Dear design office,

We sell cleaning machines to clinics, care homes and school sick bays. They keep asking us for a robot that disinfects empty rooms with ultraviolet light. It should drive itself from room to room, light its lamps, and return to its dock. We plan to build 300 a year. It is a mid-priced product: cost matters, but safety comes first.

It needs at least 150 W of germicidal lamps that shine all round, and 2.5 hours on a charge with 250 W drawn in all. It should drive at 1 m/s in corridors, climb ramps of 1 in 12, cross door strips 5 mm high, and turn on the spot within a 700 mm circle. It must pass between beds, so it may be 450 mm wide and 550 mm long at most, with its wheels in any position. It parks under wall cupboards, which allows 1,700 mm of height. Two people lift it into a van, so 55 kg is the limit. It must not tip over on a 10 degree slope.

The lamps must go out, without relying on software, when anybody is within 4 m, standing or lying still. A stop button must cut drive and lamps together. The robot must stop short of a stair head at any speed. Staff wipe it with disinfectant every day, and whatever the lamps shine on must stand their light.

Our dock exists already. It has two contacts, one above the other, 20 mm apart, with their middle 110 mm above the floor. They give 29.2 V and 8 A. Its infrared beacon sits 75 mm up. The robot may arrive up to 30 mm off to either side.

We are a sheet metal shop. Tooling has to pay for itself within the first year, which rules out large moulds. Two fitters with hand tools will do the assembly.

Kind regards

---

## What the rooms and the dock ask for

I plan with 45 kg, a weight of 441 N. Three cases size the drive:

- Starting or stopping at 1.2 m/s²: 45 × 1.2 = 54 N.
- Climbing 1 in 12: 441 / 12 = 37 N.
- Starting on the ramp: 91 N.

The energy needed is 250 W × 2.5 h = 625 Wh. The dock's 29.2 V suits eight lithium iron phosphate cells in series, 25.6 V nominal. At 30 Ah they hold 768 Wh, so a run uses 81%.

## A low base under a lamp tower

The base is 350 × 480 mm with its deck at 450 mm. The tower stands on it, and the battery sits low between the wheels.

| Choice | Taken | Alternative | Why it loses |
|---|---|---|---|
| Drive axle | in the middle, casters at four corners | 90 mm from the rear | the far corner swings at √(175² + 390²) = 427 mm: an 855 mm circle against 700 |
| Drive wheels | sprung, ±10 mm | fixed | front casters on a 5 mm strip lift the axle 5 × 212/374 = 2.8 mm, and the tyres lose the floor |
| Motor | in the hub, direct | geared, inboard | only 24.5 mm is free between axle carrier and battery |
| Tube length | 894.6 mm | next size, 1,199 mm | the robot grows to 1,810 mm against 1,700 |
| Tube count | six of 30 W | four | 120 W against 150 |
| Battery | lithium iron phosphate, 6.5 kg | lead-acid, about 35 Wh/kg | 22 kg, which takes the robot to about 60 kg |

## Keeping the tyres on the floor

The tyres are 140 mm across. At 820 deg/s they run 14.3 rad/s × 0.07 m = 1.0 m/s. A start on the ramp takes 91/2 × 0.07 = 3.2 N·m per wheel; each motor gives 3.5 N·m rated and 7 at peak.

One spring per wheel is compressed by 27 mm at 3.3 N/mm and presses with 88 N. Wheel and carrier add about 2.4 kg, so each tyre bears about 112 N, together half the weight. A level stop then needs a grip of 54/224 = 0.24, and a start on the ramp 0.41.

Each carrier slides on two 12 mm rods in ball bushings 60 mm apart. The tyre's push acts about 150 mm below them. At peak torque the push is 100 N, and the bushings' side forces add up to about 500 N. In plain bushes with a friction of 0.15 that is 75 N of drag, nearly the whole spring force. Each ball bushing bears less than 200 N of its 590 N.

The 15 mm axle stub has an 8 mm bore. At the carrier's face it sees 112 N × 31.5 mm = 3.5 N·m, or about 12 N/mm² at rest. The shocks of door strips and the notch at the sharp step there are not in this sum, and must be worked out before release. The wheel's two ball bearings share the same 112 N and are rated for over 2 kN each.

## Light on all sides

Six tubes stand on a 180 mm circle, each in a recess of a hollow column. From a tube's axis the recess opens 147°. At 60° spacing, at least two tubes light every direction. Polished aluminium lines the recesses, since white paint absorbs UV-C.

The column is also the duct. A fan draws air in under the cap, through a filter and down over the ballasts and computer, so no dust is drawn from the floor.

## People, stairs and the stop buttons

Three radars look out from the top cylinder. The cap hides the near floor from them, so three more hang under its rim and look down. The closed contacts of all six lie in one loop that holds the lamp interlock relay in. A dead sensor or a pulled plug opens the loop without the controller's software; a person does not. Radars with purely analogue switching must replace these, with the lamps lit only at a standstill; whether they notice the breath of someone lying 4 m away has to be tested.

Drop sensors look 60° below level. The front spots fall 199 mm ahead of the casters' contact. With 0.1 s of delay, a stop from 0.5 m/s takes 0.05 + 0.5²/2.4 = 0.154 m. From 1 m/s it takes 0.517 m, which no steep beam from this base can reach. So the robot runs at 1 m/s only on mapped floor away from edges. Two pairs of drop sensors of 2 m range, proof against the lamps' light, must be added under the cap's rim, 1.35 m up and between the tubes; two person radars and two air slots hold these four places, so room has to be worked out. Aimed at the casters' tracks fore and aft, at 60° their spots fall 1.35/tan 60° = 0.78 m out, over 0.6 m beyond the casters.

Two stop buttons in series break the coil supply of all five relays. The rear one sits only 164 mm above the floor, and alone it would make a person stoop. The other is on top of the cap, 1.47 m up, where a downward press cannot tip the robot. It stands 13.5 mm proud, below the radars' lower edge at 18 mm, and midway between two of them, so that each sees past it on its own side. Its wires share the person sensors' plugs: a cap left unplugged also stops the robot. The braking relays then short the motor phases. A latching switch under the apron opens those shorts, so that staff can push the robot.

## Pieces for a sheet metal shop

| Pieces | Material | Process | What it asks of the shape |
|---|---|---|---|
| Floor plate, top plate, pedestal | S235, 4 and 3 mm | laser; pedestal folded | threads or clinch nuts, no welding |
| Belly pan, guards, wheel arches, shelf, brackets | DC01, mostly 2 mm | laser, fold | bend radius of one thickness |
| Shells | DC01, 1.2 mm | laser, fold, weld, powder coat | panels meet at edges that can be ground flush |
| Column | 6063-T6 | extrusion, own die | one section over 918 mm, with screw ports |
| Reflectors | 1050-H14, 0.5 mm | laser, fold, polish | two bends |
| Deck ring, head plate, cap ring | 5052-H32, 6 and 5 mm | laser, tap | flat |
| Cap; stop cup | 5052-H32; DC01 | spinning | round, open at one end |
| Guide blocks, axle carriers | 6061-T6 | milling | the block's bushing seats go right through, so one set-up bores them in line |
| Axles; hub shells and covers | C45; 6061-T6 | turning | bearing seats cut together with their locating faces |
| Guide rods | hardened shaft steel | turning | ground bar, only the ends worked |
| Sensor housing | ABS | turning | radar sees through its wall |
| Contact block; strips | acetal; brass | milling | strips stand 3.8 mm proud |

The column needs a die of its own, and the spun pieces need mandrels. The die serves 300 × 0.918 = 275 m a year and replaces a folded column with 24 bends.

I buy the casters, motor parts, bearings, tubes, ballasts, battery, servo drive, computer, lidar, cameras, radars and switches.

## Leads that cross moving and lifting joints

Each motor cable leaves through its hollow axle and lies in a loop that takes the wheel's travel. The tower's leads end in six keyed plugs. The three for the lamps are rated 630 V, because the tubes strike at up to 600 V peak. Loops let the tower be held 150 mm above the deck while the plugs are mated.

## Putting it together and opening it again

Hub bearings, stators, dowels, standoffs and clinch nuts need a press, which the fitters don't have. The shop fits all of these first, and hands over the hub motors closed.

1. Posts, guide blocks and drive units go on the floor plate, then casters and shelf with the electrics.
2. The welded lower shell drops over them and is screwed from below.
3. Top plate, pedestal and upper shell follow.
4. The tower, wired on the bench, is plugged in and held by three tie rods turned from above.
5. Tubes lock with a quarter turn. The cap goes on, and the battery rises on its pan from below.

To change the battery, the fitter unplugs it behind the rear hatch, puts the robot on a stand and lowers the pan. The filter is reached by taking off the cap.

## Check against the brief

| Target | Verdict |
|---|---|
| 150 W of lamps, all round | met: 180 W |
| 2.5 h at 250 W | met by calculation with a new battery: 625 of 768 Wh; once it holds less than 625 Wh, it must be replaced |
| 1 m/s | met on mapped floor, away from edges |
| Ramp of 1 in 12 | torque met; grip of 0.41 for a start to be tested |
| 5 mm strips | travel of 10 mm suffices; climbing to be tested |
| 700 mm turning circle | met: 594 mm |
| 450 × 550 × 1,700 mm | met: 395 × 489 × 1,505 mm with casters swung out |
| 55 kg | 45 kg estimated; to be weighed |
| 10° slope | to be tested; about 16° estimated, with the centre of mass 350 mm up |
| Lamps out for people within 4 m | missed, and reach to be tested: the loop is wired, but the radars judge by their own software and by the speed that the controller sends them |
| Stop button | met: either of the two cuts drive and lamps by wire |
| Stair heads at any speed | missed: an unmapped edge is caught only up to 0.5 m/s ahead and 0.3 m/s astern |
| Disinfectant and lamp light | missed: UV-C yellows and embrittles the polycarbonate deck screen, which needs a glass face; the rest to be tested, above all white paint and deck seal |
| Dock | met for dock contacts up to 10 mm wide: the strips are straight over 70 mm, for ±30 mm; the buyer has yet to confirm the contacts' width; receivers 74.5 mm up |
| Assembly with hand tools | met: the shop makes every press fit before the parts reach the fitters |
| Cost, tooling payback | not costed: quotes for die and mandrels must be set against what they save on the first 300 robots |

These weak spots remain:

- There is no holding brake. Stopped on a 1 in 12 ramp, the robot creeps at an estimated 0.2 m/s, so it is parked on level floor. Each drive wheel needs a spring-applied brake with a hand release, holding at least 540/12/2 × 0.07 = 1.6 N·m, for the 540 N of a robot at the 55 kg limit; room for it has to be found.
- Very dark, glossy floors may return too little light to the drop sensors, which then report an edge and stop the robot. The buyer must name the darkest floors, and the sensors be chosen to suit.
- The lamp plugs need all eight poles rated 630 V, which common servo inserts do not offer. A maker must confirm such an insert, or a larger connector take its place.

Not yet in the model that follows:

- Needed before release: analogue person sensors, high drop sensors, wheel brakes, a glass face for the deck screen.

design.py (build123d, millimetres) builds the pieces and their assembly, and ends with product, the parts list, where each made piece names the folder of its shop programs. Its other words: bodies: what moves as one, the first standing still; joins: how the copies of a body hold; joints: a tree, each at 0 in the pose drawn; stops: copies that meet at the end of a range; rolls: how it runs on the floor; springs: their two ends; cables: drawn only; order: each copy with the way it comes from, and how far; show: about six seconds of the product at work; along: threaded on before the wire is fixed; yearly: how many are made in a year; spec: the ratings, loads, sizes and flows of such a product; drives: what moves each axis; tolerances: datums, sizes and fits that matter, by piece. Part 1 of 4:

FILE: design.py
"""UV disinfection mobile robot: a two-wheel base in folded steel under a tower of six germicidal tubes.

+Y is forward. The origin lies on the floor between the drive wheels.
"""
from math import atan2, cos, degrees, hypot, radians, sin, sqrt, tan

from build123d import *


# ---- Shells
WIDTH, LENGTH = 350, 480
SKIRT_Z, SEAM_Z, DECK_Z, DECK_CHAMFER = 95, 329, 450, 18
SKIN, SHEET, PLATE, SLAB, HEAD_T, DECK_RING_T = 1.2, 2, 3, 4, 5, 6  # shells, brackets, upper plates, floor plate, head plate, deck ring
LIP = 20  # flanges at the seam
SLOT_LOW, SLOT_HIGH, SLOT_END, APEX_X, APEX_Y = 190, 238, 30, 30, 148  # lidar slot and its V-shaped back wall
APRON_R, APRON_END = 15, 185
WINDOW_SIZE, WINDOW_Z = (76, 29), 121
SEAM_SCREW_X, SEAM_SCREW_YS, ACCESS_SLOT = 166, (-170, -15, 140), (10, 15)
SCREEN_SIZE, SCREEN_Y, SCREEN_STUDS = (184, 90), 156, (200, 70)
BRACKET_X, BRACKET_Y = 160, 128
SIDE_IN, END_IN = WIDTH / 2 - SKIN, LENGTH / 2 - SKIN

# ---- Rear panel
HATCH_SIZE, HATCH_Z, HATCH_SCREWS = (186, 80), 274, (176, 70)
VENT_D, VENT_PITCH, VENT_GRID, VENT_Z = 3, 5, (34, 5), 253.5
GAUGE_SIZE, GAUGE_Z, GAUGE_STUDS = (61, 39), 177.5, (44, 52)
STOP_AT, CUP_D, CUP_FLOOR_D, CUP_DEPTH, CUP_RIM_D = (-76.5, 163.5), 55, 40, 14, 68
BUTTON_AT, SOCKET_AT, BUTTON_HOLE = (109, 170), (73.5, 170), 22.3  # IEC 60947-5-1 mounting hole
STRIP_SIZE, STRIP_SLOT, STRIP_Z, STRIP_PITCH, STRIP_T, STRIP_SCREW_X = (80, 10), (85, 15), 110, 20, 11, 25  # 3.8 proud, so that they meet the dock first
BLOCK_SIZE, BLOCK_T, BLOCK_POCKET, BLOCK_STUD_X = (116, 42), 10, 6, 51
BLOCK_LEG, LUG_WINDOW, LUG_T, LUG_BARREL_X, LUG_H = (28, 27), 9, 0.8, 5.6, 11
TAB_W, TAB_Z, RECEIVER_X, RECEIVER_Z = 116, 58, 15, 74.5
RECEIVER_D, RECEIVER_PROUD, RECEIVER_WELL, LENS_D = 23, 1.5, 13.4, 12  # each lens is sunk flush in its bezel
BARREL_D, BARREL_HOLE = 16, 16.3  # M16 x 1, of dock receivers and the tower's signal sockets

# ---- Frame
FLOOR_Z, FLOOR_SIZE = 100, (344, 468)
FLOOR_TOP = FLOOR_Z + SLAB
TOP_Z, TOP_SIZE = SEAM_Z - PLATE, (WIDTH - 2 * LIP - 4, LENGTH - 2 * LIP - 4)  # it fills the seam, so that the fan draws its air down the column
POST, POST_CORE, POST_L, POST_THREAD = 20, 4.2, TOP_Z - FLOOR_TOP, 15  # 20 x 20 profile, slot 6
REAR_POST, FRONT_POST = (135, -140), (88, 78)
DOWEL_D, DOWEL_L, DOWEL_SEAT, DOWEL_HOLE, POST_DOWEL_Y = 6, 10, 5.98, 6.2, 9.1  # pressed into the floor plate, they clock posts and guide blocks
PAN_SIZE, PAN_Z, PAN_SCREW_XS, PAN_SCREW_Y = (218, 270), 40, (-90, -42, 42, 90), 144
BATTERY_W, BATTERY_YS, BATTERY_H = 112, (-130, 95), 170
BATTERY_Z = PAN_Z + SHEET
BATTERY_TOP = BATTERY_Z + BATTERY_H
OUTLET_AT, OUTLET_SIZE, OUTLET_H = (44, -90), (18, 24), 11  # the battery's two flying leads leave its top astern
PAD_T, GUARD_W, GUARD_SCREW_X = 18, 50, 15
FOOT = 24  # feet of folded brackets
SHELF_Z, SHELF_YS, SHELF_RIM, SHELF_SCREW_H = 226, (-172, FRONT_POST[1] - POST / 2), 24, 14
SHELF_HALF_W, SHELF_TOP = REAR_POST[0] - POST / 2, SHELF_Z + SHEET
PEDESTAL_SIZE, PEDESTAL_SCREW_X, PEDESTAL_PITCH = (244, 190), 137, 80
PEDESTAL_BORE, PILOT_HOLE, TOWER_SOCKET_R = 70, 10.6, 50
LAMP_SOCKET_D, LAMP_SOCKET_HOLE, LAMP_SOCKET_FLANGE, LAMP_PLUG_D, LAMP_PLUG_H = 23, 23.3, 27, 26, 50  # M23 x 1, for the tubes' striking voltage
LAMP_SOCKET_ANGLES, SIGNAL_ANGLES = (0, 120, 240), {"camera": 60, "detector": 180, "antenna": 300}
GROMMET_HOLE = 20
SHELF_WAYS = [(-68, -50), (68, -50)]
TOP_WAYS = [(-94, -60), (94, -60), (20, 120)]

# ---- Running gear
TYRE_D, TYRE_W, TRACK = 140, 40, 274
AXLE_Z = TYRE_D / 2
FENDER_X, FENDER_IN, FENDER_HALF_L, FENDER_Z, FENDER_SCREW_XS = 168, 112, 88, 28, (124, 152)
FENDER_RETURN = 24
ARCH_X, ARCH_SIZE, ARCH_FOOT, ARCH_SCREWS = 136.5, (150, 56, 54), 17, 168  # it keeps what the tyre throws up out of the body
CASTER_X, CASTER_Y, CASTER_D, CASTER_W, TRAIL, HOOD_D = 140, 187, 65, 32, 25, 54
CASTER_PLATE, CASTER_PLATE_T, CASTER_HOLES, RACE_Z = (60, 80), 3, (45, 60), 88
# Suspension
TRAVEL, ROD_D, ROD_X, ROD_Y, ROD_SEAT = 10, 12, 93, 38, 12
CARRIER_SIZE = (25, 104, 30)
CARRIER_TOP = AXLE_Z + CARRIER_SIZE[2] / 2
CLAMP_SIZE, CLAMP_T, CLAMP_SCREWS, CLAMP_GAP = (20, 40), 6, 24, 0.3  # the clamp bears on the axle's flat, clear of the carrier
GUIDE_SIZE, GUIDE_SCREWS, GUIDE_DOWELS = (30, 128, 90), (16, 34), 112
GUIDE_TOP = FLOOR_TOP + GUIDE_SIZE[2]
BUSH_D, BUSH_L, BUSH_SEAT = 21, 30, 21.03  # LM12UU, 60 apart: at peak torque one bears 170 N of its 590 N
STOP_BORE, STOP_D, STOP_T = ROD_D + 0.6, 25, 5
SPRING_D, SPRING_WIRE, SPRING_COILS, SPRING_FITTED, SPRING_FREE, SPRING_POCKET, SPRING_SEAT = 20, 2.2, 13, 70, 97, 22, (20.5, 2)
SPRING_Z = CARRIER_TOP - SPRING_SEAT[1]
POCKET_DEPTH, ROD_BORE, ROD_CHAMFER, ROD_SCREW_SEAT = SPRING_Z + SPRING_FITTED - FLOOR_TOP, ROD_D + 0.03, 0.8, (11, 6.5)
ROD_L = GUIDE_TOP + STOP_T + TRAVEL - (CARRIER_TOP - ROD_SEAT)
# Hub motor, along its axle outward from the middle of the tyre
RIM_D, ROTOR_D, STATOR_D, STACK, TEETH, MAGNETS = 112, 98, 87, (-12, 8), 18, 20
TOOTH_W, AIR_GAP, MAGNET_T, MAGNET_GAP = 5.5, 0.5, 2, 3  # the rest of the rotor's depth is the steel ring that carries the magnets' flux
HUB_FLOOR, HUB_BOSS_D, HUB_END, ENCODER_D = 14, 36, 27, 44
COVER_T, COVER_SPIGOT, COVER_PCD, COVER_SCREWS = 4, 2, 105, 6
INNER_BEARING, OUTER_BEARING = (17, 35, 10), (12, 28, 8)  # 6003 and 6001: bore, outside, width
INNER_BEARING_Z, OUTER_BEARING_Z, STATOR_HUB, STATOR_SEAT = -22, 16, (-10.5, 1.5), 20
ENCODER_Z, ENCODER_T, ENCODER_RING_T = 10.5, 1, 3  # the board stands between the wires and the turning ring
COIL_END, HALL_ANGLES = 3, (130, 190, 250)  # in every third slot: 120 electrical degrees apart
STUB_D, STUB_FLAT, AXLE_BORE, LEAD_HOLE_D, LEAD_HOLE_Z = 15, 6, 8, 7, 6
KEY_SIZE, KEY_H, KEY_FLOOR, KEY_Z = (10, 6), 4, 7.5, sum(STATOR_HUB) / 2  # DIN 6885-3, the low key for hollow shafts
STUB = (ROD_X - CARRIER_SIZE[0] / 2 - TRACK / 2, ROD_X + CARRIER_SIZE[0] / 2 - TRACK / 2)

# ---- Tower
TOWER_Y, LAMPS, LAMP_R = -25, 6, 90
LAMP_L, LAMP_D, LAMP_CAP_D, LAMP_CAP_L, PIN_PITCH = 894.6, 19, 23, 14, 12.7  # ZW30S19W quartz tubes with G13 caps
HOLDER_D, HOLDER_H, HOLDER_FOOT, HOLDER_FOOT_T = 24, 11, (9, 34), 3
HOLDER_EARS = [(-11, -12.5), (-11, 12.5)]  # behind the tube, so that the screws stay 6 from its pins
TIE_R, TIE_L, TIE_HEAD = 76, 945, 6.5  # three M6 tie rods inside the column hold the tower down with 2 kN each, and are turned from under the cap
COLUMN_AF, COLUMN_FACE, RECESS_R, RECESS_FLOOR = 200, 48, 72, 32
COLUMN_WALL, PORT_R, PORT_D, PORT_DEPTH = 2.2, 93, 5, 18
COLUMN_Z, COLUMN_L = DECK_Z + 2, 918
SPRUNG_HOLDER_H = COLUMN_L - HOLDER_H - LAMP_L  # as fitted: its face gives 1.5 each way, for the scatter of tubes and column
COLUMN_TOP, PEDESTAL_H = COLUMN_Z + COLUMN_L, COLUMN_Z - DECK_RING_T - SEAM_Z
LEAD_SLOT, LEAD_SLOT_Z, REFLECTOR_T = (26, 12), 12, 0.5
DECK_RING_D = 208
DECK_BORE, HEAD_BORE, GASKET_BORE, GASKET_D, GASKET_T = 130, 88, DECK_RING_D - 0.4, 228, 4
# The cooling air comes in under the cap, through the filter and down the column. The fan blows it into the lower shell, which it leaves by the hatch
# and the gaps underneath, so that none is drawn from the floor: 6 l/s, warmed 5 K by the lamps and 7 K by the electrics
HEAD_VENT, HEAD_VENT_R, HEAD_VENT_ANGLES = (46, 11), 112, (30, 60, 150, 180, 270, 300)
FILTER_SIZE, FILTER_SCREWS, FILTER_BASE, FILTER_MAT_T = 96, 82.5, 3, 5  # the hole pattern of a 92 mm fan
HEAD_SOCKET_R, HEAD_SOCKET_L, HEAD_SOCKET_H, HEAD_SOCKET_D, SMA_D, SMA_PITCH = 72, 16, 10, 8, 6.35, 25.4 / 36  # M8 x 1 and SMA 1/4-36, for the cap's three plugs
HEAD_WAY, HEAD_WAY_D = (0, 60), 12
CAP_D, CAP_Z, CAP_H, CAP_R = 260, 1348, 107, 32
CAP_TOP = CAP_Z + CAP_H
CAP_SCREW_R = 116
UPPER_STOP = (0, 70)  # on the cap, midway between two radars and lower than they are
SENSOR_D, SENSOR_H, SENSOR_EDGE, SENSOR_RING_D = 70, 48, 0.8, 98
SENSOR_BORE, SENSOR_PCD, SENSOR_EYE, SENSOR_PANE, CAMERA_SCREWS = 55, 62.5, 30, 38, 22  # the wall is five half radar waves thick
# Three radars look outward through the plastic housing, 6 m all round. The cap hides from them the floor within 4.6 m and a bed within 2.8 m
RADAR_ANGLES, RADAR_SIZE, RADAR_T, RADAR_Z, RADAR_FOOT_R = (270, 30, 150), (16, 22), 4, CAP_TOP + 29, 16
RADAR_R = RADAR_FOOT_R + 2 * SKIN
# Three more, the detectors, look out from under the cap's rim, from straight down to 15 degrees below level: the floor to 5.3 m, a bed to 3 m.
# Each hangs before a white face of the column, which shades it from the tubes
DETECTOR_ANGLES, DETECTOR_R, DETECTOR_TILT, DETECTOR_SIZE, DETECTOR_T, DETECTOR_SCREWS = (0, 120, 240), 111, 45, (34, 12), 5, 24
DETECTOR_FOOT, DETECTOR_LEG, DETECTOR_FOOT_SPOTS, DETECTOR_WAY = 10.4, 16, [(-10, -6), (10, -6)], (28, -2.5)
ANTENNA_Z, FEED_R, FEED_HOLE = CAP_TOP + 12, 21.5, 11  # the antenna lies between two radars; the leads' plugs, 10 across, pass these holes
FEED_SPOT, RADAR_FEED_SPOT = (0, FEED_R), (0, -FEED_R)

# ---- Electrics: where each unit stands, and the pitch of its screws
LIDAR_Y, LIDAR_Z, LIDAR_SCREWS, LIDAR_HOLE, LIDAR_FOOT_X = 180, 148, 34, 57, 42
LIDAR_FOOT_Z, LIDAR_WAY = FLOOR_Z - SHEET, (66, 58)  # the lidar comes out downward
DEPTH_Y, DEPTH_SCREWS = 220, 45
# The drop sensors look steeply down at the casters' tracks: the front ones out of the slot's roof, the rear ones through notches in the floor plate.
# They stop the robot from 0.5 m/s ahead and 0.3 m/s astern; it runs at 1 m/s only on mapped floor, away from any edge
BROW_DROP_AT, BROW_DROP_SPLAY, BROW_WINDOW, BROW_WINDOW_Y = (140, 193), 8, (48, 24), 27
DROP_AT, DROP_SPLAY, DROP_NOTCH, DROP_NOTCH_X = (75, -195), 30, (46, 60), 83
DROP_TILT, DROP_SIZE, DROP_H, DROP_SCREWS, DROP_LEG, DROP_FOOT_SPOTS = 60, (34, 14), 10, 24, 32, [(-10, -17), (10, -17)]
BOARD_AT, BOARD_SIZE, BOARD_HOLES, BOARD_T, BOARD_Z = (-50, -115), (120, 100), (110, 90), 1.6, SHELF_Z + 10
BOARD_R, BOARD_HOLE_D = 3, 3.2
BOARD_PLUGS = {"supply": (52, -25), "drive": (52, -7), "lamps": (52, 12), "charge": (52, 31), "fan": (43, -42), "stop": (30, -42), "gauge": (14, -42),
               "power": (-11, -42), "battery": (-24, -42), "dock": (-41, -42), "servo": (14, 42), "computer": (-14, 42), "person": (-33, 42), "drop": (-53, 10)}
FUSES_AT, FUSES_SCREWS = (66, -143), 76
RELAY_SPOTS, RELAY_SCREWS = {"drive": (30, -90), "lamp": (64, -90), "interlock": (98, -90), "left": (-99, 2), "right": (99, 2)}, 38
DIODE_AT, DIODE_SCREWS = (0, -51), 64
SERVO_AT, SERVO_SCREWS = (0, 13), (140, 70)
SPEAKER_AT, SPEAKER_SIZE, SPEAKER_T, SPEAKER_SCREWS = (-10, 260), 40, 10, 32  # on the hatch
FAN_AT, FAN_SIZE, FAN_BORE, FAN_T, FAN_SCREWS, FAN_GUARD_T = (78, 150), 80, 76, 25, 71.5, 1.5  # on the top plate, blowing down
FREEWHEEL_AT, FREEWHEEL_SIZE, FREEWHEEL_H, FREEWHEEL_L = (80, 204), (30, 40), 50, 9  # a finger reaches its button under the apron
CLIP_Z = 182
BALLAST_XS, BALLAST_SCREWS = (-PORT_R / 2, 0, PORT_R / 2), 160  # a driver reaches their screws through the pedestal's holes
COMPUTER_AT, COMPUTER_SCREWS = (-68, 142), (122, 80)
CONVERTER_AT, CONVERTER_SCREWS = (88, -184), 64

CLEAR = {3: 3.4, 4: 4.5, 5: 5.5, 6: 6.6}  # ISO 273 clearance holes, medium
PITCH = {3: 0.5, 4: 0.7, 5: 0.8, 6: 1}
GUIDE_THREAD, ROD_THREAD, CLAMP_THREAD, COVER_THREAD, STRIP_THREAD, SENSOR_THREAD = (15, 19), (13, 17), (12, 15), (8, 10.5), (5, 7), (10, 13)  # tapped and drilled depths
CLINCH = {3: (4.2, 6.3, 1.5), 4: (5.4, 7.9, 2), 5: (6.4, 8.7, 2), 6: (8.7, 11, 4)}  # self-clinching nuts: hole, body, height
SHORT_STUD, LONG_STUD, STUD_HOLE, STUD_RECESS = 8, 16, 3.8, (6, 1.2)
UP = (Align.CENTER, Align.CENTER, Align.MIN)
CUT = Mode.SUBTRACT
UNDERSIDE = Plane((0, 0, 0), x_dir=(-1, 0, 0), z_dir=(0, 0, -1))


# ---- Patterns and features that many pieces share
def grid(pitch, at=(0, 0)):
    """The four corners of a rectangle of holes."""
    return [(at[0] + i * pitch[0] / 2, at[1] + j * pitch[1] / 2) for i in (-1, 1) for j in (-1, 1)]


def pair(dx, dy, at=(0, 0)):
    return [(at[0] + i * dx / 2, at[1] + i * dy / 2) for i in (-1, 1)]


def mirrored(*spots):
    return [(side * x, y) for x, y in spots for side in (-1, 1)]


def ring(r, count, start=0, at=(0, 0)):
    return [(at[0] + r * cos(radians(start + 360 * k / count)), at[1] + r * sin(radians(start + 360 * k / count))) for k in range(count)]


def placed(places, spots):
    """Where spots lie in the plan, at each of several places."""
    return [tuple((place * Pos(*spot)).position)[:2] for place in places for spot in spots]


def spokes(angles):
    return [Rot(0, 0, angle) for angle in angles]


def level(z):
    return Plane.XY.offset(z)


def holes(spots, d, depth, on=Plane.XY):
    with Locations(on), Locations(*spots):
        Cylinder(d / 2, depth, align=UP, mode=CUT)


def pegs(spots, d, height, on=Plane.XY):
    with Locations(on), Locations(*spots):
        Cylinder(d / 2, height, align=UP)


def pads(spots, size, height, on=Plane.XY, r=0, mode=Mode.ADD):
    """Rectangles with corner radius r, raised from a plane or cut from it."""
    with BuildSketch(on) as outline:
        with Locations(*spots):
            RectangleRounded(*size, r) if r else Rectangle(*size)
    extrude(outline.sketch, amount=height, dir=on.z_dir, mode=mode)


def slots(spots, size, depth, on=Plane.XY, angle=0, mode=CUT):
    with BuildSketch(on) as outline:
        with Locations(*spots):
            SlotOverall(*size, rotation=angle)
    extrude(outline.sketch, amount=depth, dir=on.z_dir, mode=mode)


def polygon(corners):
    """A face through (x, y) corners; a third number rounds that corner."""
    with BuildSketch() as outline:
        Polygon(*[c[:2] for c in corners], align=None)
        for x, y, r in (c for c in corners if len(c) == 3):
            fillet(outline.vertices().sort_by_distance((x, y, 0))[0], r)
    return outline.sketch


def both_sides(half):
    """The corners of an outline that is symmetric about Y, from those of its right half."""
    return [*half, *[(-x, *rest) for x, *rest in reversed(half) if x]]


def panel(corners, t, on=Plane.XY, mode=Mode.ADD):
    extrude(on * polygon(corners), amount=t, dir=on.z_dir, mode=mode)


def turned(profile, mode=Mode.ADD):
    """Revolves (radius, z) corners about Z."""
    revolve(Plane.XZ * polygon(profile), Axis.Z, mode=mode)


def fold(on, a, b, angle, t, r=None):
    """Bends the sheet that lies on a plane along its edge from a to b, the metal to the right; a positive angle goes toward
    the normal. The inside radius is one thickness unless given. Returns the flange's plane: X along the bend, Y away from it."""
    r = r or t
    p, q = on.from_local_coords(a), on.from_local_coords(b)
    along, middle = (q - p).normalized(), (p + q) / 2
    centre = middle + on.z_dir * (t + r if angle > 0 else -r)
    hinge = Axis(centre, along if angle > 0 else -along)
    revolve(Face(Wire.make_polygon([p, q, q + on.z_dir * t, p + on.z_dir * t])), hinge, abs(angle))
    turn = Axis((0, 0, 0), hinge.direction)
    return Plane(centre + (middle - centre).rotate(turn, abs(angle)), x_dir=along, z_dir=on.z_dir.rotate(turn, abs(angle)))


def flange(on, a, b, angle, t, length, r=None, corner=0):
    """A bend and the straight leg beyond it."""
    leg, half = fold(on, a, b, angle, t, r), hypot(b[0] - a[0], b[1] - a[1]) / 2
    panel(both_sides([(half, 0), (half, length, corner) if corner else (half, length)]), t, leg)
    return leg


def hat(span, width, height, t, foot=FOOT):
    """A top of `span` along X over two legs with outward feet; the feet stand on z = 0. Returns the planes of the legs."""
    top, half, legs = level(height - t), span / 2 - 2 * t, []
    pads([(0, 0)], (2 * half, width), t, top)
    for s in (-1, 1):
        legs.append(flange(top, (s * half, s * width / 2), (s * half, -s * width / 2), -90, t, height - 4 * t))
        flange(legs[-1], (-width / 2, height - 4 * t), (width / 2, height - 4 * t), 90, t, foot - t, corner=4)
    return legs


def blind(spots, d, depths, on):
    """Tapped holes that go into the metal below a plane, with the drill's run-on and point."""
    core, (depth, core_depth) = d - PITCH[d], depths
    for x, y in spots:
        mouth = Plane(on.from_local_coords((x, y)), z_dir=-on.z_dir)
        profile = [(0, 0), (d / 2, 0), (d / 2, depth), (core / 2, depth), (core / 2, core_depth), (0, core_depth + 0.3 * core)]
        revolve(mouth.location * (Plane.XZ * polygon(profile)), Axis(mouth.origin, mouth.z_dir), mode=CUT)


# ---- Hole patterns
POST_SPOTS = mirrored(REAR_POST, FRONT_POST)
CASTER_SPOTS = mirrored((CASTER_X, -CASTER_Y), (CASTER_X, CASTER_Y))
CASTER_SCREW_SPOTS = [p for at in CASTER_SPOTS for p in grid(CASTER_HOLES, at)]
ROD_SPOTS = grid((2 * ROD_X, 2 * ROD_Y))
GUIDE_SCREW_SPOTS = [p for at in mirrored((ROD_X, 0)) for p in grid(GUIDE_SCREWS, at)]
DOWEL_SPOTS = [*grid((2 * ROD_X, GUIDE_DOWELS)), *[(x, y + POST_DOWEL_Y) for x, y in POST_SPOTS]]  # the posts' stand in their slots
PAN_SCREW_SPOTS = [(x, s * PAN_SCREW_Y) for x in PAN_SCREW_XS for s in (-1, 1)]
FENDER_SCREW_Y = FENDER_HALF_L + 12
FENDER_SCREW_SPOTS = mirrored(*[(x, s * FENDER_SCREW_Y) for x in FENDER_SCREW_XS for s in (-1, 1)])
ARCH_SCREW_SPOTS = grid((2 * ARCH_X, ARCH_SCREWS))
BATTERY_Y, BATTERY_L = sum(BATTERY_YS) / 2, BATTERY_YS[1] - BATTERY_YS[0]
GUARD_SPAN, GUARD_H = BATTERY_L + 4 + 2 * SHEET, SHELF_Z - FLOOR_TOP  # the shelf lies on it
GUARD_SCREWS = (2 * GUARD_SCREW_X, GUARD_SPAN + FOOT + 4)
GUARD_SCREW_SPOTS = grid(GUARD_SCREWS, (0, BATTERY_Y))
LIDAR_FOOT_SPOTS = grid((2 * LIDAR_FOOT_X, 30), (0, LIDAR_Y))
DEPTH_SPOTS = pair(DEPTH_SCREWS, 0, (0, DEPTH_Y))
BROW_DROPS = [Pos(s * BROW_DROP_AT[0], BROW_DROP_AT[1], SLOT_HIGH + SKIN) * Rot(0, 0, -s * BROW_DROP_SPLAY) for s in (-1, 1)]
DROPS = [Pos(s * DROP_AT[0], DROP_AT[1], FLOOR_TOP) * Rot(0, 0, 180 + s * DROP_SPLAY) for s in (-1, 1)]
# The seat of each sensor on its bracket
DROP_FACE = Pos(0, 0, 2 * SHEET) * Rot(90 - DROP_TILT, 0, 0) * Pos(0, DROP_LEG - DROP_SIZE[1] / 2, -2 * SHEET) * Rot(0, 180, 0)
DETECTOR_FACE = Pos(0, 0, -2 * SHEET) * Rot(-90 - DETECTOR_TILT, 0, 0) * Pos(0, DETECTOR_LEG - DETECTOR_SIZE[1] / 2, 2 * SHEET)
DROP_SCREW_SPOTS = placed(DROPS, DROP_FOOT_SPOTS)
BRACKET_SPOTS = grid((2 * BRACKET_X, 2 * BRACKET_Y))
SEAM_SPOTS = mirrored(*[(SEAM_SCREW_X, y) for y in SEAM_SCREW_YS])
BOARD_HOLE_SPOTS = [*grid(BOARD_HOLES), *pair(0, BOARD_HOLES[1])]
BOARD_SPOTS = [(x + BOARD_AT[0], y + BOARD_AT[1]) for x, y in BOARD_HOLE_SPOTS]
SHELF_UNIT_SPOTS = [*pair(FUSES_SCREWS, 0, FUSES_AT), *[p for at in RELAY_SPOTS.values() for p in pair(0, RELAY_SCREWS, at)], *pair(DIODE_SCREWS, 0, DIODE_AT),
                    *grid(SERVO_SCREWS, SERVO_AT)]
HATCH_STUD_SPOTS = pair(SPEAKER_SCREWS, 0, (SPEAKER_AT[0], SPEAKER_AT[1] + SPEAKER_SCREWS / 2))
FAN_SCREW_SPOTS = grid((FAN_SCREWS, FAN_SCREWS), FAN_AT)
TOP_UNIT_SPOTS = [*[p for x in BALLAST_XS for p in pair(0, BALLAST_SCREWS, (x, TOWER_Y))], *grid(COMPUTER_SCREWS, COMPUTER_AT), *pair(CONVERTER_SCREWS, 0, CONVERTER_AT)]
PEDESTAL_SPOTS = mirrored(*[(PEDESTAL_SCREW_X, k * PEDESTAL_PITCH) for k in (-1, 0, 1)])
PEDESTAL_NUT_SPOTS = [(x, y + TOWER_Y) for x, y in PEDESTAL_SPOTS]
LAMP_ANGLES = [270 + 360 * k / LAMPS for k in range(LAMPS)]
PORT_SPOTS = ring(PORT_R, LAMPS)
HOLDER_SPOTS = placed(spokes(LAMP_ANGLES), [(LAMP_R + x, y) for x, y in HOLDER_EARS])
TIE_SPOTS = ring(TIE_R, 3)
LAMP_SOCKET_SPOTS, SIGNAL_SOCKET_SPOTS = (placed(spokes(angles), [(TOWER_SOCKET_R, 0)]) for angles in (LAMP_SOCKET_ANGLES, SIGNAL_ANGLES.values()))
CAP_SCREW_SPOTS, FILTER_SCREW_SPOTS = ring(CAP_SCREW_R, 3, 90), grid((FILTER_SCREWS, FILTER_SCREWS))
DETECTOR_PLACES = [Rot(0, 0, angle - 90) * Pos(0, DETECTOR_R, 0) for angle in DETECTOR_ANGLES]
DETECTOR_SCREW_SPOTS, HEAD_WAYS = placed(DETECTOR_PLACES, DETECTOR_FOOT_SPOTS), [*placed(DETECTOR_PLACES, [DETECTOR_WAY]), HEAD_WAY]
HEAD_SOCKET_SPOTS = placed(spokes(SIGNAL_ANGLES.values()), [(HEAD_SOCKET_R, 0)])
SENSOR_SPOTS = ring(SENSOR_PCD / 2, 3, 90)
HATCH_SPOTS = grid(HATCH_SCREWS, (0, HATCH_Z))
STRIP_SPOTS = pair(0, STRIP_PITCH, (0, STRIP_Z))
GAUGE_STUD_SPOTS, BLOCK_STUD_SPOTS = grid(GAUGE_STUDS, (0, GAUGE_Z)), mirrored((BLOCK_STUD_X, STRIP_Z))
SCREEN_STUD_SPOTS = grid(SCREEN_STUDS, (0, SCREEN_Y))
RECEIVER_SPOTS = mirrored((RECEIVER_X, RECEIVER_Z))
REAR_INSIDE = Plane.XZ.offset(END_IN)  # X to the right, Y up, its normal astern
FRONT_INSIDE = Plane((0, END_IN, 0), x_dir=(-1, 0, 0), z_dir=(0, 1, 0))
APEX_INSIDE = FRONT_INSIDE.offset(APEX_Y - LENGTH / 2)
DECK_PLANE = Plane((0, 0, DECK_Z), x_dir=(1, 0, 0), z_dir=(0, 0, -1))
WALL_TOP = SEAM_Z - 2 * SKIN
MITRE = 2 * SKIN + 0.3


# ---- Frame
def make_floor_plate():
    with BuildPart() as plate:
        pads([(0, 0)], FLOOR_SIZE, SLAB, r=12)
        pads([(0, BATTERY_Y)], (BATTERY_W + 4, BATTERY_L + 4), SLAB, r=2, mode=CUT)
        pads([(0, 0)], (BATTERY_W + 32, 28), SLAB, r=6, mode=CUT)  # motor cables pass beside the battery
        pads(mirrored((TRACK / 2 - 1, 0)), (TYRE_W + 14, TYRE_D + 4), SLAB, r=5, mode=CUT)
        pads([(0, -FLOOR_SIZE[1] / 2)], (2 * STRIP_SCREW_X + 18, 70), SLAB, r=6, mode=CUT)
        pads([(0, -END_IN)], (BLOCK_SIZE[0] + 10, 2 * BLOCK_T + 2), SLAB, r=3, mode=CUT)  # this edge backs the contact block against the dock
        pads(mirrored((DROP_NOTCH_X, -FLOOR_SIZE[1] / 2)), DROP_NOTCH, SLAB, r=6, mode=CUT)  # for the rear drop sensors' beams
        pads([(0, LIDAR_Y)], LIDAR_WAY, SLAB, r=3, mode=CUT)
        holes(ROD_SPOTS, ROD_D + 2, SLAB)
        holes(mirrored((ROD_X, 0)), SPRING_POCKET, SLAB)
        holes(DOWEL_SPOTS, DOWEL_SEAT, SLAB)
        holes(CASTER_SCREW_SPOTS, CLINCH[6][0], SLAB)
        holes(GUIDE_SCREW_SPOTS, CLEAR[6], SLAB)
        holes(POST_SPOTS, CLEAR[5], SLAB)
        holes(BRACKET_SPOTS, CLEAR[5], SLAB)  # wide, so that the shell can be centred
        holes(DEPTH_SPOTS, CLEAR[3], SLAB)
        holes([FREEWHEEL_AT], BUTTON_HOLE, SLAB)
        holes(PAN_SCREW_SPOTS + FENDER_SCREW_SPOTS + ARCH_SCREW_SPOTS + GUARD_SCREW_SPOTS + LIDAR_FOOT_SPOTS + DROP_SCREW_SPOTS, 4, SLAB)  # M4
    return plate.part


def post_section():
    slot = both_sides([(3.1, POST / 2), (3.1, 8.2), (5.5, 8.2), (5.5, 6.8), (2.9, 4)])
    with BuildSketch() as section:
        RectangleRounded(POST, POST, 1.5)
        with PolarLocations(0, 4):
            Polygon(*slot, align=None, mode=CUT)
        Circle(POST_CORE / 2, mode=CUT)
    return section.sketch


def make_post():
    with BuildPart() as post:
        extrude(post_section(), amount=POST_L)
        for z in (0, POST_L - POST_THREAD):
            holes([(0, 0)], 5, POST_THREAD, level(z))  # M5
    return post.part


def make_belly_pan():
    half_w, half_l, wall = PAN_SIZE[0] / 2 - 2 * SHEET, PAN_SIZE[1] / 2 - 2 * SHEET, FLOOR_Z - PAN_Z
    with BuildPart() as pan:
        pads([(0, 0)], (2 * half_w, 2 * half_l), SHEET)
        for s in (-1, 1):
            side = flange(Plane.XY, (s * half_w, s * (half_l - 1)), (s * half_w, -s * (half_l - 1)), 90, SHEET, wall - 2 * SHEET - 0.5)
            pads([(0, AXLE_Z - PAN_Z + 16)], (24, 80), SHEET, side, r=8, mode=CUT)  # the axle rides in this slot
            end = flange(Plane.XY, (-s * (half_w - 1), s * half_l), (s * (half_w - 1), s * half_l), 90, SHEET, wall - 4 * SHEET)
            flange(end, (1 - half_w, wall - 4 * SHEET), (half_w - 1, wall - 4 * SHEET), -90, SHEET, 14, corner=4)
        holes(PAN_SCREW_SPOTS, CLEAR[4] + 0.5, SHEET, level(wall - SHEET))
        slots(grid((2 * GUARD_SCREW_X, 2 * PAN_SCREW_Y + 14)), (14, 7), SHEET, level(wall - SHEET), 90)  # clear of the battery guard's screws, either way round
    return pan.part


def make_wheel_guard():
    outer, half, depth = Plane.YZ.offset(FENDER_X - SHEET), FENDER_HALF_L - 2 * SHEET, FENDER_X - FENDER_IN - 2 * SHEET
    top = FLOOR_Z - 2 * SHEET
    with BuildPart() as guard:
        panel(both_sides([(half, FENDER_Z), (half, top)]), SHEET, outer)
        for s, (a, b) in ((1, (top, FENDER_Z)), (-1, (FENDER_Z, top))):
            end, up = fold(outer, (s * half, a), (s * half, b), -90, SHEET), -s * (top - FENDER_Z) / 2
            panel([(up, 0), (up, depth), (up + 10 * s, depth, 3), (up + 30 * s, FENDER_RETURN, 8), (-up, FENDER_RETURN, 4), (-up, 0)], SHEET, end)
            edge = [(up, y) for y in (3, depth)[::s]]
            flange(end, *edge, 90, SHEET, 19, corner=4)
        holes([p for p in FENDER_SCREW_SPOTS if p[0] > 0], CLEAR[4] + 0.5, SHEET, level(FLOOR_Z - SHEET))
    return guard.part


def make_wheel_arch():
    """A box over the tyre, open below, its corners closed; X runs along the robot."""
    length, width, height = ARCH_SIZE
    top, x, y, wall = level(height - SKIN), length / 2 - 2 * SKIN, width / 2 - 2 * SKIN, height - 4 * SKIN
    relief, corner_gap = 1, 0.2
    with BuildPart() as arch:
        pads([(0, 0)], (2 * x, 2 * y), SKIN, top)
        for s in (-1, 1):
            side, half = fold(top, (-s * (x - relief), s * y), (s * (x - relief), s * y), -90, SKIN), x + SKIN - corner_gap
            panel(both_sides([(half, 0), (half, height - 2 * SKIN)]), SKIN, side)
            end, half = fold(top, (s * x, s * (y - relief)), (s * x, -s * (y - relief)), -90, SKIN), y + SKIN - corner_gap
            panel(both_sides([(half, 0), (half, wall)]), SKIN, end)
            flange(end, (-half, wall), (half, wall), 90, SKIN, ARCH_FOOT - SKIN, corner=4)
        holes(pair(ARCH_SCREWS, 0), CLEAR[4] + 0.5, SKIN)
    return arch.part


def make_battery_guard():
    with BuildPart() as guard:
        hat(GUARD_SPAN, GUARD_W, GUARD_H, SHEET)
        holes(grid(GUARD_SCREWS[::-1]), CLEAR[4] + 0.5, SHEET)
    return guard.part


def make_battery_pad():
    with BuildPart() as pad:
        pads([(0, 0)], (GUARD_W - 10, 180), PAD_T, r=4)
    return pad.part


def make_lidar_bracket():
    with BuildPart() as bracket:
        hat(60, 50, LIDAR_Z - LIDAR_FOOT_Z, SHEET, foot=21)
        holes(grid((LIDAR_SCREWS, LIDAR_SCREWS)), CLEAR[3], SHEET, level(LIDAR_Z - LIDAR_FOOT_Z - SHEET))
        holes([(x, y - LIDAR_Y) for x, y in LIDAR_FOOT_SPOTS], CLEAR[4] + 0.5, SHEET)
    return bracket.part


def sensor_stand():
    """A foot, and a leg that rises toward +Y; the drop sensor hangs under the leg."""
    half, leg = DROP_SIZE[0] / 2, Plane(DROP_FACE).offset(-SHEET)
    panel(both_sides([(half, -FOOT, 3), (half, 0)]), SHEET)
    flange(Plane.XY, (-half, 0), (half, 0), 90 - DROP_TILT, SHEET, DROP_LEG, corner=3)
    holes([(0, 0)], 6, SHEET, leg)  # for the lead
    holes(pair(DROP_SCREWS, 0), 3, SHEET, leg)  # M3


def make_drop_bracket():
    """Screwed down on the floor plate."""
    with BuildPart() as bracket:
        sensor_stand()
        holes(DROP_FOOT_SPOTS, CLEAR[4], SHEET)
    return bracket.part


def make_brow_bracket():
    """Spot welded on the slot's roof."""
    with BuildPart() as bracket:
        sensor_stand()
    return bracket.part


def make_shelf():
    """Open toward the hatch, so that fuses, relays and board are within reach."""
    base, rim = level(SHELF_Z), SHELF_RIM - 2 * SHEET
    x, rear, front, end_x, side_y = SHELF_HALF_W - 2 * SHEET, SHELF_YS[0], SHELF_YS[1] - 2 * SHEET, 100, 43
    with BuildPart() as shelf:
        panel(both_sides([(x, rear), (x, side_y), (end_x, front)]), SHEET, base)
        flange(base, (x, side_y), (x, rear), 90, SHEET, rim, corner=4)
        flange(base, (-x, rear), (-x, side_y), 90, SHEET, rim, corner=4)
        flange(base, (-end_x, front), (end_x, front), 90, SHEET, rim, corner=4)
        for s in (-1, 1):
            holes([(REAR_POST[1], SHELF_Z + SHELF_SCREW_H)], 5, SHEET, Plane.YZ.offset(s * (SHELF_HALF_W - SHEET / 2) - SHEET / 2))
        holes(mirrored((FRONT_POST[0], SHELF_Z + SHELF_SCREW_H)), 5, SHEET, Plane.XZ.offset(-SHELF_YS[1]))
        holes(SHELF_WAYS, GROMMET_HOLE, SHEET, base)
        holes(BOARD_SPOTS, 4.2, SHEET, base)
        holes(SHELF_UNIT_SPOTS, CLINCH[4][0], SHEET, base)
    return shelf.part


def make_top_plate():
    with BuildPart() as plate:
        pads([(0, 0)], TOP_SIZE, PLATE, r=4)
        holes([FAN_AT], FAN_BORE, PLATE)
        holes(TOP_WAYS, GROMMET_HOLE, PLATE)
        holes(POST_SPOTS, CLEAR[5], PLATE)
        holes(PEDESTAL_NUT_SPOTS, CLINCH[5][0], PLATE)
        holes(TOP_UNIT_SPOTS + FAN_SCREW_SPOTS, CLINCH[4][0], PLATE)
    return plate.part


def make_pedestal():
    top = level(PEDESTAL_H - PLATE)
    with BuildPart() as pedestal:
        for leg in hat(*PEDESTAL_SIZE, PEDESTAL_H, PLATE):
            pads([(0, PEDESTAL_H / 2 - 2 * PLATE)], (110, 60), PLATE, leg, r=12, mode=CUT)
        pegs([(0, 0)], GASKET_D + 2, PLATE, top)  # the deck gasket's seat
        holes([(0, 0)], PEDESTAL_BORE, PLATE, top)
        holes(PORT_SPOTS + pair(0, BALLAST_SCREWS), PILOT_HOLE, PLATE, top)  # the heads of the column's screws centre and clock the tower
        holes(TIE_SPOTS, CLINCH[6][0], PLATE, top)
        holes(LAMP_SOCKET_SPOTS, LAMP_SOCKET_HOLE, PLATE, top)
        holes(SIGNAL_SOCKET_SPOTS, BARREL_HOLE, PLATE, top)
        holes(PEDESTAL_SPOTS, CLEAR[5] + 1, PLATE)
    return pedestal.part


# ---- Suspension
def make_guide_block():
    rods, height = pair(0, 2 * ROD_Y), GUIDE_SIZE[2]
    with BuildPart() as block:
        Box(*GUIDE_SIZE, align=UP)
        holes(rods, BUSH_SEAT, height)
        holes([(0, 0)], SPRING_POCKET, POCKET_DEPTH)
        holes(pair(0, GUIDE_DOWELS), DOWEL_HOLE, DOWEL_L - SLAB + 1)
        blind(grid(GUIDE_SCREWS), 6, GUIDE_THREAD, UNDERSIDE)
        mouths = [e for e in block.edges().filter_by(GeomType.CIRCLE) if abs(e.arc_center.Y) > ROD_Y - 1 and not 1 < e.arc_center.Z < height - 1]
        chamfer(mouths, 0.5)
    return block.part


def make_axle_carrier():
    rods, (width, _, height) = pair(0, 2 * ROD_Y), CARRIER_SIZE
    with BuildPart() as carrier:
        Box(*CARRIER_SIZE)
        holes([(0, 0)], STUB_D, width, Plane.YZ.offset(-width / 2))
        holes(rods, ROD_BORE, ROD_SEAT, level(height / 2 - ROD_SEAT))
        chamfer([e for e in carrier.edges().filter_by(GeomType.CIRCLE) if e.arc_center.Z > height / 2 - 1 or e.arc_center.X > 1], 0.5)
        holes(rods, CLEAR[6], height, level(-height / 2))
        holes(rods, *ROD_SCREW_SEAT, level(-height / 2))
        holes([(0, 0)], *SPRING_SEAT, level(height / 2 - SPRING_SEAT[1]))
        notch = UNDERSIDE.offset(STUB_FLAT - CLAMP_GAP)
        pads([(0, 0)], (width, CLAMP_SIZE[1] + 2), height / 2, notch, mode=CUT)
        blind(pair(0, CLAMP_SCREWS), 5, CLAMP_THREAD, notch)
    return carrier.part


def make_axle_clamp():
    """Lies between the shoulders of the axle's flat, and presses the axle into its seat: two screws at 3 kN hold 27 N m."""
    with BuildPart() as clamp:
        pads([(0, 0)], CLAMP_SIZE, CLAMP_T, r=2)
        holes(pair(0, CLAMP_SCREWS), CLEAR[5], CLAMP_T)
    return clamp.part


def make_guide_rod():
    with BuildPart() as rod:
        Cylinder(ROD_D / 2, ROD_L, align=UP)
        chamfer(rod.edges().filter_by(GeomType.CIRCLE), ROD_CHAMFER)
        for end in (UNDERSIDE, level(ROD_L)):
            blind([(0, 0)], 6, ROD_THREAD, end)
    return rod.part


def make_washer(bore, d, t):
    with BuildPart() as washer:
        Cylinder(d / 2, t, align=UP)
        holes([(0, 0)], bore, t)
    return washer.part


def make_spring():
    return make_washer(SPRING_D - 2 * SPRING_WIRE, SPRING_D, SPRING_FITTED)


def make_stop_washer():
    return make_washer(STOP_BORE, STOP_D, STOP_T)


def make_ball_bushing():
    return make_washer(ROD_D + 0.03, BUSH_D, BUSH_L)


# ---- Hub motor
INNER_SHOULDER, AXLE_END = INNER_BEARING_Z + INNER_BEARING[2], OUTER_BEARING_Z + OUTER_BEARING[2]
COLLAR_R, SPACER_R, PILOT_R, AXLE_BORE_END = 11, 9, 8, LEAD_HOLE_Z + 2
STUB_R, SEAT_R = STUB_D / 2 - 0.01, STATOR_SEAT / 2 + 0.015  # a sliding fit in the carrier, a keyed press fit in the stator
INNER_R, OUTER_R = INNER_BEARING[0] / 2 + 0.005, OUTER_BEARING[0] / 2 - 0.01
COVER_SEAT_R, HUB_SEAT_R = (INNER_BEARING[1] - 0.015) / 2, (OUTER_BEARING[1] - 0.015) / 2  # N7, for outer rings that turn
WAVE_T, RELIEF_D = 1, 25
WAVE_Z = OUTER_BEARING_Z - WAVE_T
AXLE_INBOARD = [(STUB_R - 0.5, STUB[0]), (STUB_R, STUB[0] + 0.5), (STUB_R, STUB[1]), (INNER_R - 0.3, STUB[1]), (INNER_R, STUB[1] + 0.5),
                (INNER_R, INNER_SHOULDER), (COLLAR_R, INNER_SHOULDER)]
AXLE_OUTBOARD = [(OUTER_R - 0.5, AXLE_END), (OUTER_R, AXLE_END - 0.5), (OUTER_R, WAVE_Z), (PILOT_R - 0.3, WAVE_Z), (PILOT_R, WAVE_Z - 0.3), (PILOT_R, ENCODER_Z),
                 (SPACER_R, ENCODER_Z), (SPACER_R, STATOR_HUB[1]), (SEAT_R - 0.5, STATOR_HUB[1]), (SEAT_R, STATOR_HUB[1] - 0.5), (SEAT_R, STATOR_HUB[0]), (COLLAR_R, STATOR_HUB[0])]
FLAT_Z, FLAT_L = sum(STUB) / 2, CLAMP_SIZE[0] + 0.8
HUB_FACE, BEARING_FLOOR = -TYRE_W / 2, AXLE_END + 1
HUB_INSIDE = [(ROTOR_D / 2 + 0.5, HUB_FACE), (ROTOR_D / 2, HUB_FACE + 0.5), (ROTOR_D / 2, STACK[1]), (ROTOR_D / 2 - 3, STACK[1]), (ROTOR_D / 2 - 3, HUB_FLOOR),
              (ENCODER_D / 2, HUB_FLOOR), (ENCODER_D / 2, OUTER_BEARING_Z), (HUB_SEAT_R + 0.5, OUTER_BEARING_Z),
              (HUB_SEAT_R, OUTER_BEARING_Z + 0.5), (HUB_SEAT_R, AXLE_END), (RELIEF_D / 2, AXLE_END)]

HUB_OUTSIDE = [(HUB_BOSS_D / 2 - 2, HUB_END), (HUB_BOSS_D / 2, HUB_END - 2), (HUB_BOSS_D / 2, -HUB_FACE), (RIM_D / 2 - 1, -HUB_FACE), (RIM_D / 2, -HUB_FACE - 1)]
COVER_BACK, SPIGOT_R, COVER_BOSS_R = HUB_FACE - COVER_T, ROTOR_D / 2 - 0.02, 21.5
COVER_OUTSIDE = [(COVER_BOSS_R - 0.5, INNER_SHOULDER), (COVER_BOSS_R, INNER_SHOULDER - 0.5), (COVER_BOSS_R, HUB_FACE + COVER_SPIGOT), (SPIGOT_R - 0.5, HUB_FACE + COVER_SPIGOT),
                 (SPIGOT_R, HUB_FACE + COVER_SPIGOT - 0.5), (SPIGOT_R, HUB_FACE), (RIM_D / 2, HUB_FACE), (RIM_D / 2, COVER_BACK)]
COVER_INSIDE = [(COVER_SEAT_R + 0.5, INNER_SHOULDER), (COVER_SEAT_R, INNER_SHOULDER - 0.5), (COVER_SEAT_R, INNER_BEARING_Z),
                (15, INNER_BEARING_Z), (15, INNER_BEARING_Z - 0.5), (12, INNER_BEARING_Z - 0.5), (12, COVER_BACK)]  # the press's sleeve reaches the inner ring
COVER_SPOTS = ring(COVER_PCD / 2, COVER_SCREWS)


def make_axle():
    with BuildPart() as axle:
        turned([(0, STUB[0]), *AXLE_INBOARD, *reversed(AXLE_OUTBOARD), (0, AXLE_END)])
        turned([(0, STUB[0]), (AXLE_BORE / 2, STUB[0]), (AXLE_BORE / 2, AXLE_BORE_END), (0, AXLE_BORE_END + 0.3 * AXLE_BORE)], CUT)
        pads([(STUB_FLAT + 5, 0)], (10, STUB_D), FLAT_L, level(FLAT_Z - FLAT_L / 2), mode=CUT)
        slots([(0, KEY_Z)], KEY_SIZE, KEY_H, Plane.YZ.offset(KEY_FLOOR), 90)
        holes([(0, LEAD_HOLE_Z)], LEAD_HOLE_D, 2 * SPACER_R, Plane.YZ.offset(-SPACER_R))  # the phases leave on one side, the sensors' wires on the other
    return axle.part


def make_key():
    with BuildPart() as key:
        slots([(0, KEY_Z)], (KEY_SIZE[0], KEY_SIZE[1] + 0.02), KEY_H, Plane.YZ.offset(KEY_FLOOR), 90, Mode.ADD)  # tight in its seat
    return key.part


def make_hub_shell():
    with BuildPart() as shell:
        turned([(0, HUB_END), *HUB_OUTSIDE, (RIM_D / 2, HUB_FACE), *HUB_INSIDE, (RELIEF_D / 2, BEARING_FLOOR), (0, BEARING_FLOOR)])
        blind(COVER_SPOTS, 3, COVER_THREAD, UNDERSIDE.offset(-HUB_FACE))
    return shell.part


def make_hub_cover():
    with BuildPart() as cover:
        turned([*COVER_OUTSIDE, *reversed(COVER_INSIDE)])
        holes(COVER_SPOTS, CLEAR[3], COVER_T, level(COVER_BACK))
    return cover.part


def make_tyre():
    with BuildPart() as tyre:
        turned([(RIM_D / 2 + 0.05, HUB_FACE), (TYRE_D / 2, HUB_FACE, 9), (TYRE_D / 2, -HUB_FACE, 9), (RIM_D / 2 + 0.05, -HUB_FACE)])
    return tyre.part


def make_stator():
    with BuildPart() as stator:
        with BuildSketch(level(STACK[0])):
            Circle(STATOR_D / 2)
            Circle(STATOR_D / 2 - 2.5, mode=CUT)
            with PolarLocations(STATOR_D / 2, TEETH, 180 / TEETH):
                Rectangle(8, 2.5, mode=CUT)
            with PolarLocations(34.5, TEETH):
                Rectangle(15, TOOTH_W)
            Circle(28.5)
            Circle(25, mode=CUT)
        extrude(amount=STACK[1] - STACK[0])
        turned([(STATOR_SEAT / 2, STATOR_HUB[0]), (25, STATOR_HUB[0]), (25, STATOR_HUB[1]), (STATOR_SEAT / 2, STATOR_HUB[1])])
        pads([(KEY_FLOOR + KEY_H / 2, 0)], (KEY_H + 0.4, KEY_SIZE[1] + 0.04), STATOR_HUB[1] - STATOR_HUB[0], level(STATOR_HUB[0]), mode=CUT)
    return stator.part


def make_winding():
    middle, stack = sum(STACK) / 2, STACK[1] - STACK[0]
    with BuildPart() as winding:
        with Locations((0, 0, middle)), PolarLocations(34.5, TEETH):
            Box(11, 9.4, stack + 2 * COIL_END)
            Box(11, TOOTH_W, stack, mode=CUT)
        turned([(29.5, STACK[1] + 0.5), (32, STACK[1] + 0.5), (32, STACK[1] + COIL_END), (29.5, STACK[1] + COIL_END)])  # phase links
    return winding.part


def make_hall_board():
    """Lies on the coils; its three sensors sit in the stator's slots, and read the rotor's own magnets."""
    z, r = STACK[1] + COIL_END, STATOR_D / 2 - 0.5
    with BuildPart() as board:
        section = Plane.XZ.rotated((0, 0, HALL_ANGLES[0] - 10)) * polygon([(26, z), (r, z), (r, z + 1), (26, z + 1)])
        revolve(section, Axis.Z, HALL_ANGLES[-1] - HALL_ANGLES[0] + 20)
        with Locations(*[spoke * Pos(r - 1, 0, z - 7) for spoke in spokes(HALL_ANGLES)]):
            Box(1.6, 2.3, 7, align=UP)
    return board.part


def make_magnet_ring():
    with BuildPart() as rotor:
        with BuildSketch(level(STACK[0])):
            Circle(ROTOR_D / 2 - 0.03)
            Circle(STATOR_D / 2 + AIR_GAP, mode=CUT)
            with PolarLocations(STATOR_D / 2 + AIR_GAP, MAGNETS):
                Rectangle(2 * MAGNET_T, MAGNET_GAP, mode=CUT)
        extrude(amount=STACK[1] - STACK[0])
    return rotor.part


def make_encoder_board():
    """Centred by its collar on the axle. It only counts, so its angle is free."""
    bore = PILOT_R + 0.02
    with BuildPart() as board:
        turned([(bore, 0), (ENCODER_D / 2, 0), (ENCODER_D / 2, ENCODER_T), (bore + 2, ENCODER_T), (bore + 2, 4), (bore, 4)])
        pads([(-19, 0)], (5, 5), 1, level(ENCODER_T))  # read head
    return board.part


# ---- Caster: the wheel trails toward +Y
def make_caster_plate():
    with BuildPart() as plate:
        pads([(0, 0)], CASTER_PLATE, CASTER_PLATE_T, level(FLOOR_Z - CASTER_PLATE_T), r=7)
        pegs([(0, 0)], HOOD_D - 4, FLOOR_Z - RACE_Z, level(RACE_Z))
        pegs([(0, 0)], 12, 9, level(RACE_Z - 9))
        holes(grid(CASTER_HOLES), CLEAR[6], CASTER_PLATE_T, level(FLOOR_Z - CASTER_PLATE_T))
    return plate.part


def make_caster_fork():
    r, axle, cheek = HOOD_D / 2, (TRAIL, CASTER_D / 2), CASTER_W / 2 + 6
    across = Plane.YZ.offset(-r)
    with BuildPart() as fork:
        with BuildSketch():
            Circle(r)
            Polygon(*both_sides([(r - 0.4, 4.5), (cheek, TRAIL + 14)]), align=None)
        extrude(amount=RACE_Z - 10)
        pegs([(0, 0)], HOOD_D, RACE_Z - 0.1)
        with BuildSketch(across):
            with BuildLine():
                arch = ThreePointArc((-r - 1, 73), (-14, 47), (TRAIL - 8, 23))
                boss = ThreePointArc(arch @ 1, (TRAIL + 6, 22), (TRAIL + 13, 36))
                back = ThreePointArc(boss @ 1, (TRAIL + 10, 62), (r, RACE_Z))
                Polyline(back @ 1, (-r - 1, RACE_Z), arch @ 0)
            make_face()
        extrude(amount=HOOD_D, mode=Mode.INTERSECT)
        holes([(0, 0)], HOOD_D - 5, 74)
        holes([axle], CASTER_D + 8, CASTER_W + 3, Plane.YZ.offset(-CASTER_W / 2 - 1.5))
        holes([(0, 0)], 12.1, 9.1, level(RACE_Z - 9.1))
        pegs([axle], 8, 2 * cheek, Plane.YZ.offset(-cheek))
        for x in (-cheek - 5, CASTER_W / 2 + 0.3):
            pegs([axle], 12, 10.7, Plane.YZ.offset(x))  # axle bolt
    return fork.part


def make_caster_wheel():
    with BuildPart() as wheel:
        turned([(4.05, -CASTER_W / 2), (CASTER_D / 2, -CASTER_W / 2, 14), (CASTER_D / 2, CASTER_W / 2, 14), (4.05, CASTER_W / 2)])
    return wheel.part


# ---- Lower shell: welded at its corners and ground flush
def seam_lip(wall, half):
    """The mitred flange that turns in along the top of a wall."""
    lip, leg = fold(wall, (-half, WALL_TOP), (half, WALL_TOP), -90, SKIN), LIP - 2 * SKIN
    panel(both_sides([(half, 0), (half - leg, leg)]), SKIN, lip)


def make_right_panel():
    wall = Plane.YZ.offset(SIDE_IN)
    with BuildPart() as side:
        panel([(-END_IN, SKIRT_Z), (APRON_END, SKIRT_Z), (APRON_END, SLOT_LOW), (SLOT_END, SLOT_LOW), (SLOT_END, SLOT_HIGH),
               (END_IN, SLOT_HIGH), (END_IN, WALL_TOP), (-END_IN, WALL_TOP)], SKIN, wall)
        seam_lip(wall, LENGTH / 2 - MITRE)
        holes([p for p in SEAM_SPOTS if p[0] > 0], CLINCH[4][0], SKIN, level(SEAM_Z - SKIN))
    return side.part


def make_left_panel():
    with BuildPart() as side:
        add(make_right_panel())
        mirror(about=Plane.YZ, mode=Mode.REPLACE)
    return side.part


def make_rear_panel():
    on = REAR_INSIDE
    with BuildPart() as rear:
        panel(both_sides([(TAB_W / 2, TAB_Z, 1.5), (TAB_W / 2, SKIRT_Z), (WIDTH / 2, SKIRT_Z), (WIDTH / 2, WALL_TOP)]), SKIN, on)
        seam_lip(on, WIDTH / 2 - MITRE)
        pads([(0, HATCH_Z)], [size + 1.6 for size in HATCH_SIZE], SKIN, on, r=2.8, mode=CUT)
        pads([(0, GAUGE_Z)], GAUGE_SIZE, SKIN, on, r=0.6, mode=CUT)
        slots(STRIP_SPOTS, STRIP_SLOT, SKIN, on)
        holes([STOP_AT], CUP_D, SKIN, on)
        holes([BUTTON_AT], BUTTON_HOLE, SKIN, on)
        holes([SOCKET_AT], 8.3, SKIN, on)
        holes(RECEIVER_SPOTS, BARREL_HOLE, SKIN, on)
    return rear.part


def make_apron():
    half = WIDTH / 2 - APRON_R
    with BuildPart() as apron:
        panel(both_sides([(half, SKIRT_Z), (half, SLOT_LOW)]), SKIN, FRONT_INSIDE)
        for s, (a, b) in ((1, (SLOT_LOW, SKIRT_Z)), (-1, (SKIRT_Z, SLOT_LOW))):
            flange(FRONT_INSIDE, (s * half, a), (s * half, b), -90, SKIN, LENGTH / 2 - APRON_R - APRON_END, APRON_R - SKIN)
        pads([(0, WINDOW_Z)], WINDOW_SIZE, SKIN, FRONT_INSIDE, r=0.6, mode=CUT)
    return apron.part


V_ANGLE = degrees(atan2(APEX_Y - SLOT_END, SIDE_IN - APEX_X))
V_EDGE = [(SIDE_IN, SLOT_END - 1.6), (APEX_X - 0.4, APEX_Y - SKIN)]  # behind the slot's wall


def make_brow():
    """The front above the slot, and the slot's roof."""
    low, start = SLOT_HIGH + 2 * SKIN, LENGTH / 2 - 2 * SKIN
    with BuildPart() as brow:
        panel(both_sides([(WIDTH / 2, low), (WIDTH / 2, WALL_TOP)]), SKIN, FRONT_INSIDE)
        seam_lip(FRONT_INSIDE, WIDTH / 2 - MITRE)
        roof = fold(FRONT_INSIDE, (SIDE_IN, low), (-SIDE_IN, low), -90, SKIN)
        panel(both_sides([(SIDE_IN, 0), *[(x, start - y) for x, y in V_EDGE]]), SKIN, roof)
        for place in BROW_DROPS:
            pads([(0, BROW_WINDOW_Y)], BROW_WINDOW, SKIN, Plane(place).offset(-SKIN), r=2, mode=CUT)  # for the drop sensors and their beams
    return brow.part


def make_slot_floor():
    with BuildPart() as floor:
        panel(both_sides([(SIDE_IN, END_IN, APRON_R - SKIN), *V_EDGE]), SKIN)
        holes([(0, LIDAR_Y)], LIDAR_HOLE, SKIN)
    return floor.part


def make_slot_wall():
    on, height = APEX_INSIDE, SLOT_HIGH - SLOT_LOW
    setback = 2 * SKIN * tan(radians(V_ANGLE / 2))
    half = APEX_X - setback
    with BuildPart() as wall:
        panel(both_sides([(half, 0), (half, height)]), SKIN, on)
        for s, (a, b) in ((1, (height, 0)), (-1, (0, height))):
            flange(on, (s * half, a), (s * half, b), -V_ANGLE, SKIN, hypot(SIDE_IN - APEX_X, APEX_Y - SLOT_END) - setback)
    return wall.part


def make_shell_bracket():
    """Spot welded to a side panel; X = 0 is its screw."""
    edge = SIDE_IN - BRACKET_X - 2 * SHEET
    with BuildPart() as bracket:
        panel([(-10, -15, 3), (edge, -15), (edge, 15), (-10, 15, 3)], SHEET)
        flange(Plane.XY, (edge, 15), (edge, -15), 90, SHEET, 20, corner=3)
        holes([(0, 0)], CLINCH[4][0], SHEET)
    return bracket.part


def make_hatch_frame():
    with BuildPart() as frame:
        with BuildSketch():
            RectangleRounded(HATCH_SIZE[0] + 26, HATCH_SIZE[1] + 20, 4)
            Rectangle(*HATCH_SCREWS, mode=CUT)
            with Locations(*grid(HATCH_SCREWS)):
                Circle(5.5)
        extrude(amount=SHEET)
        holes(grid(HATCH_SCREWS), CLINCH[3][0], SHEET)
    return frame.part
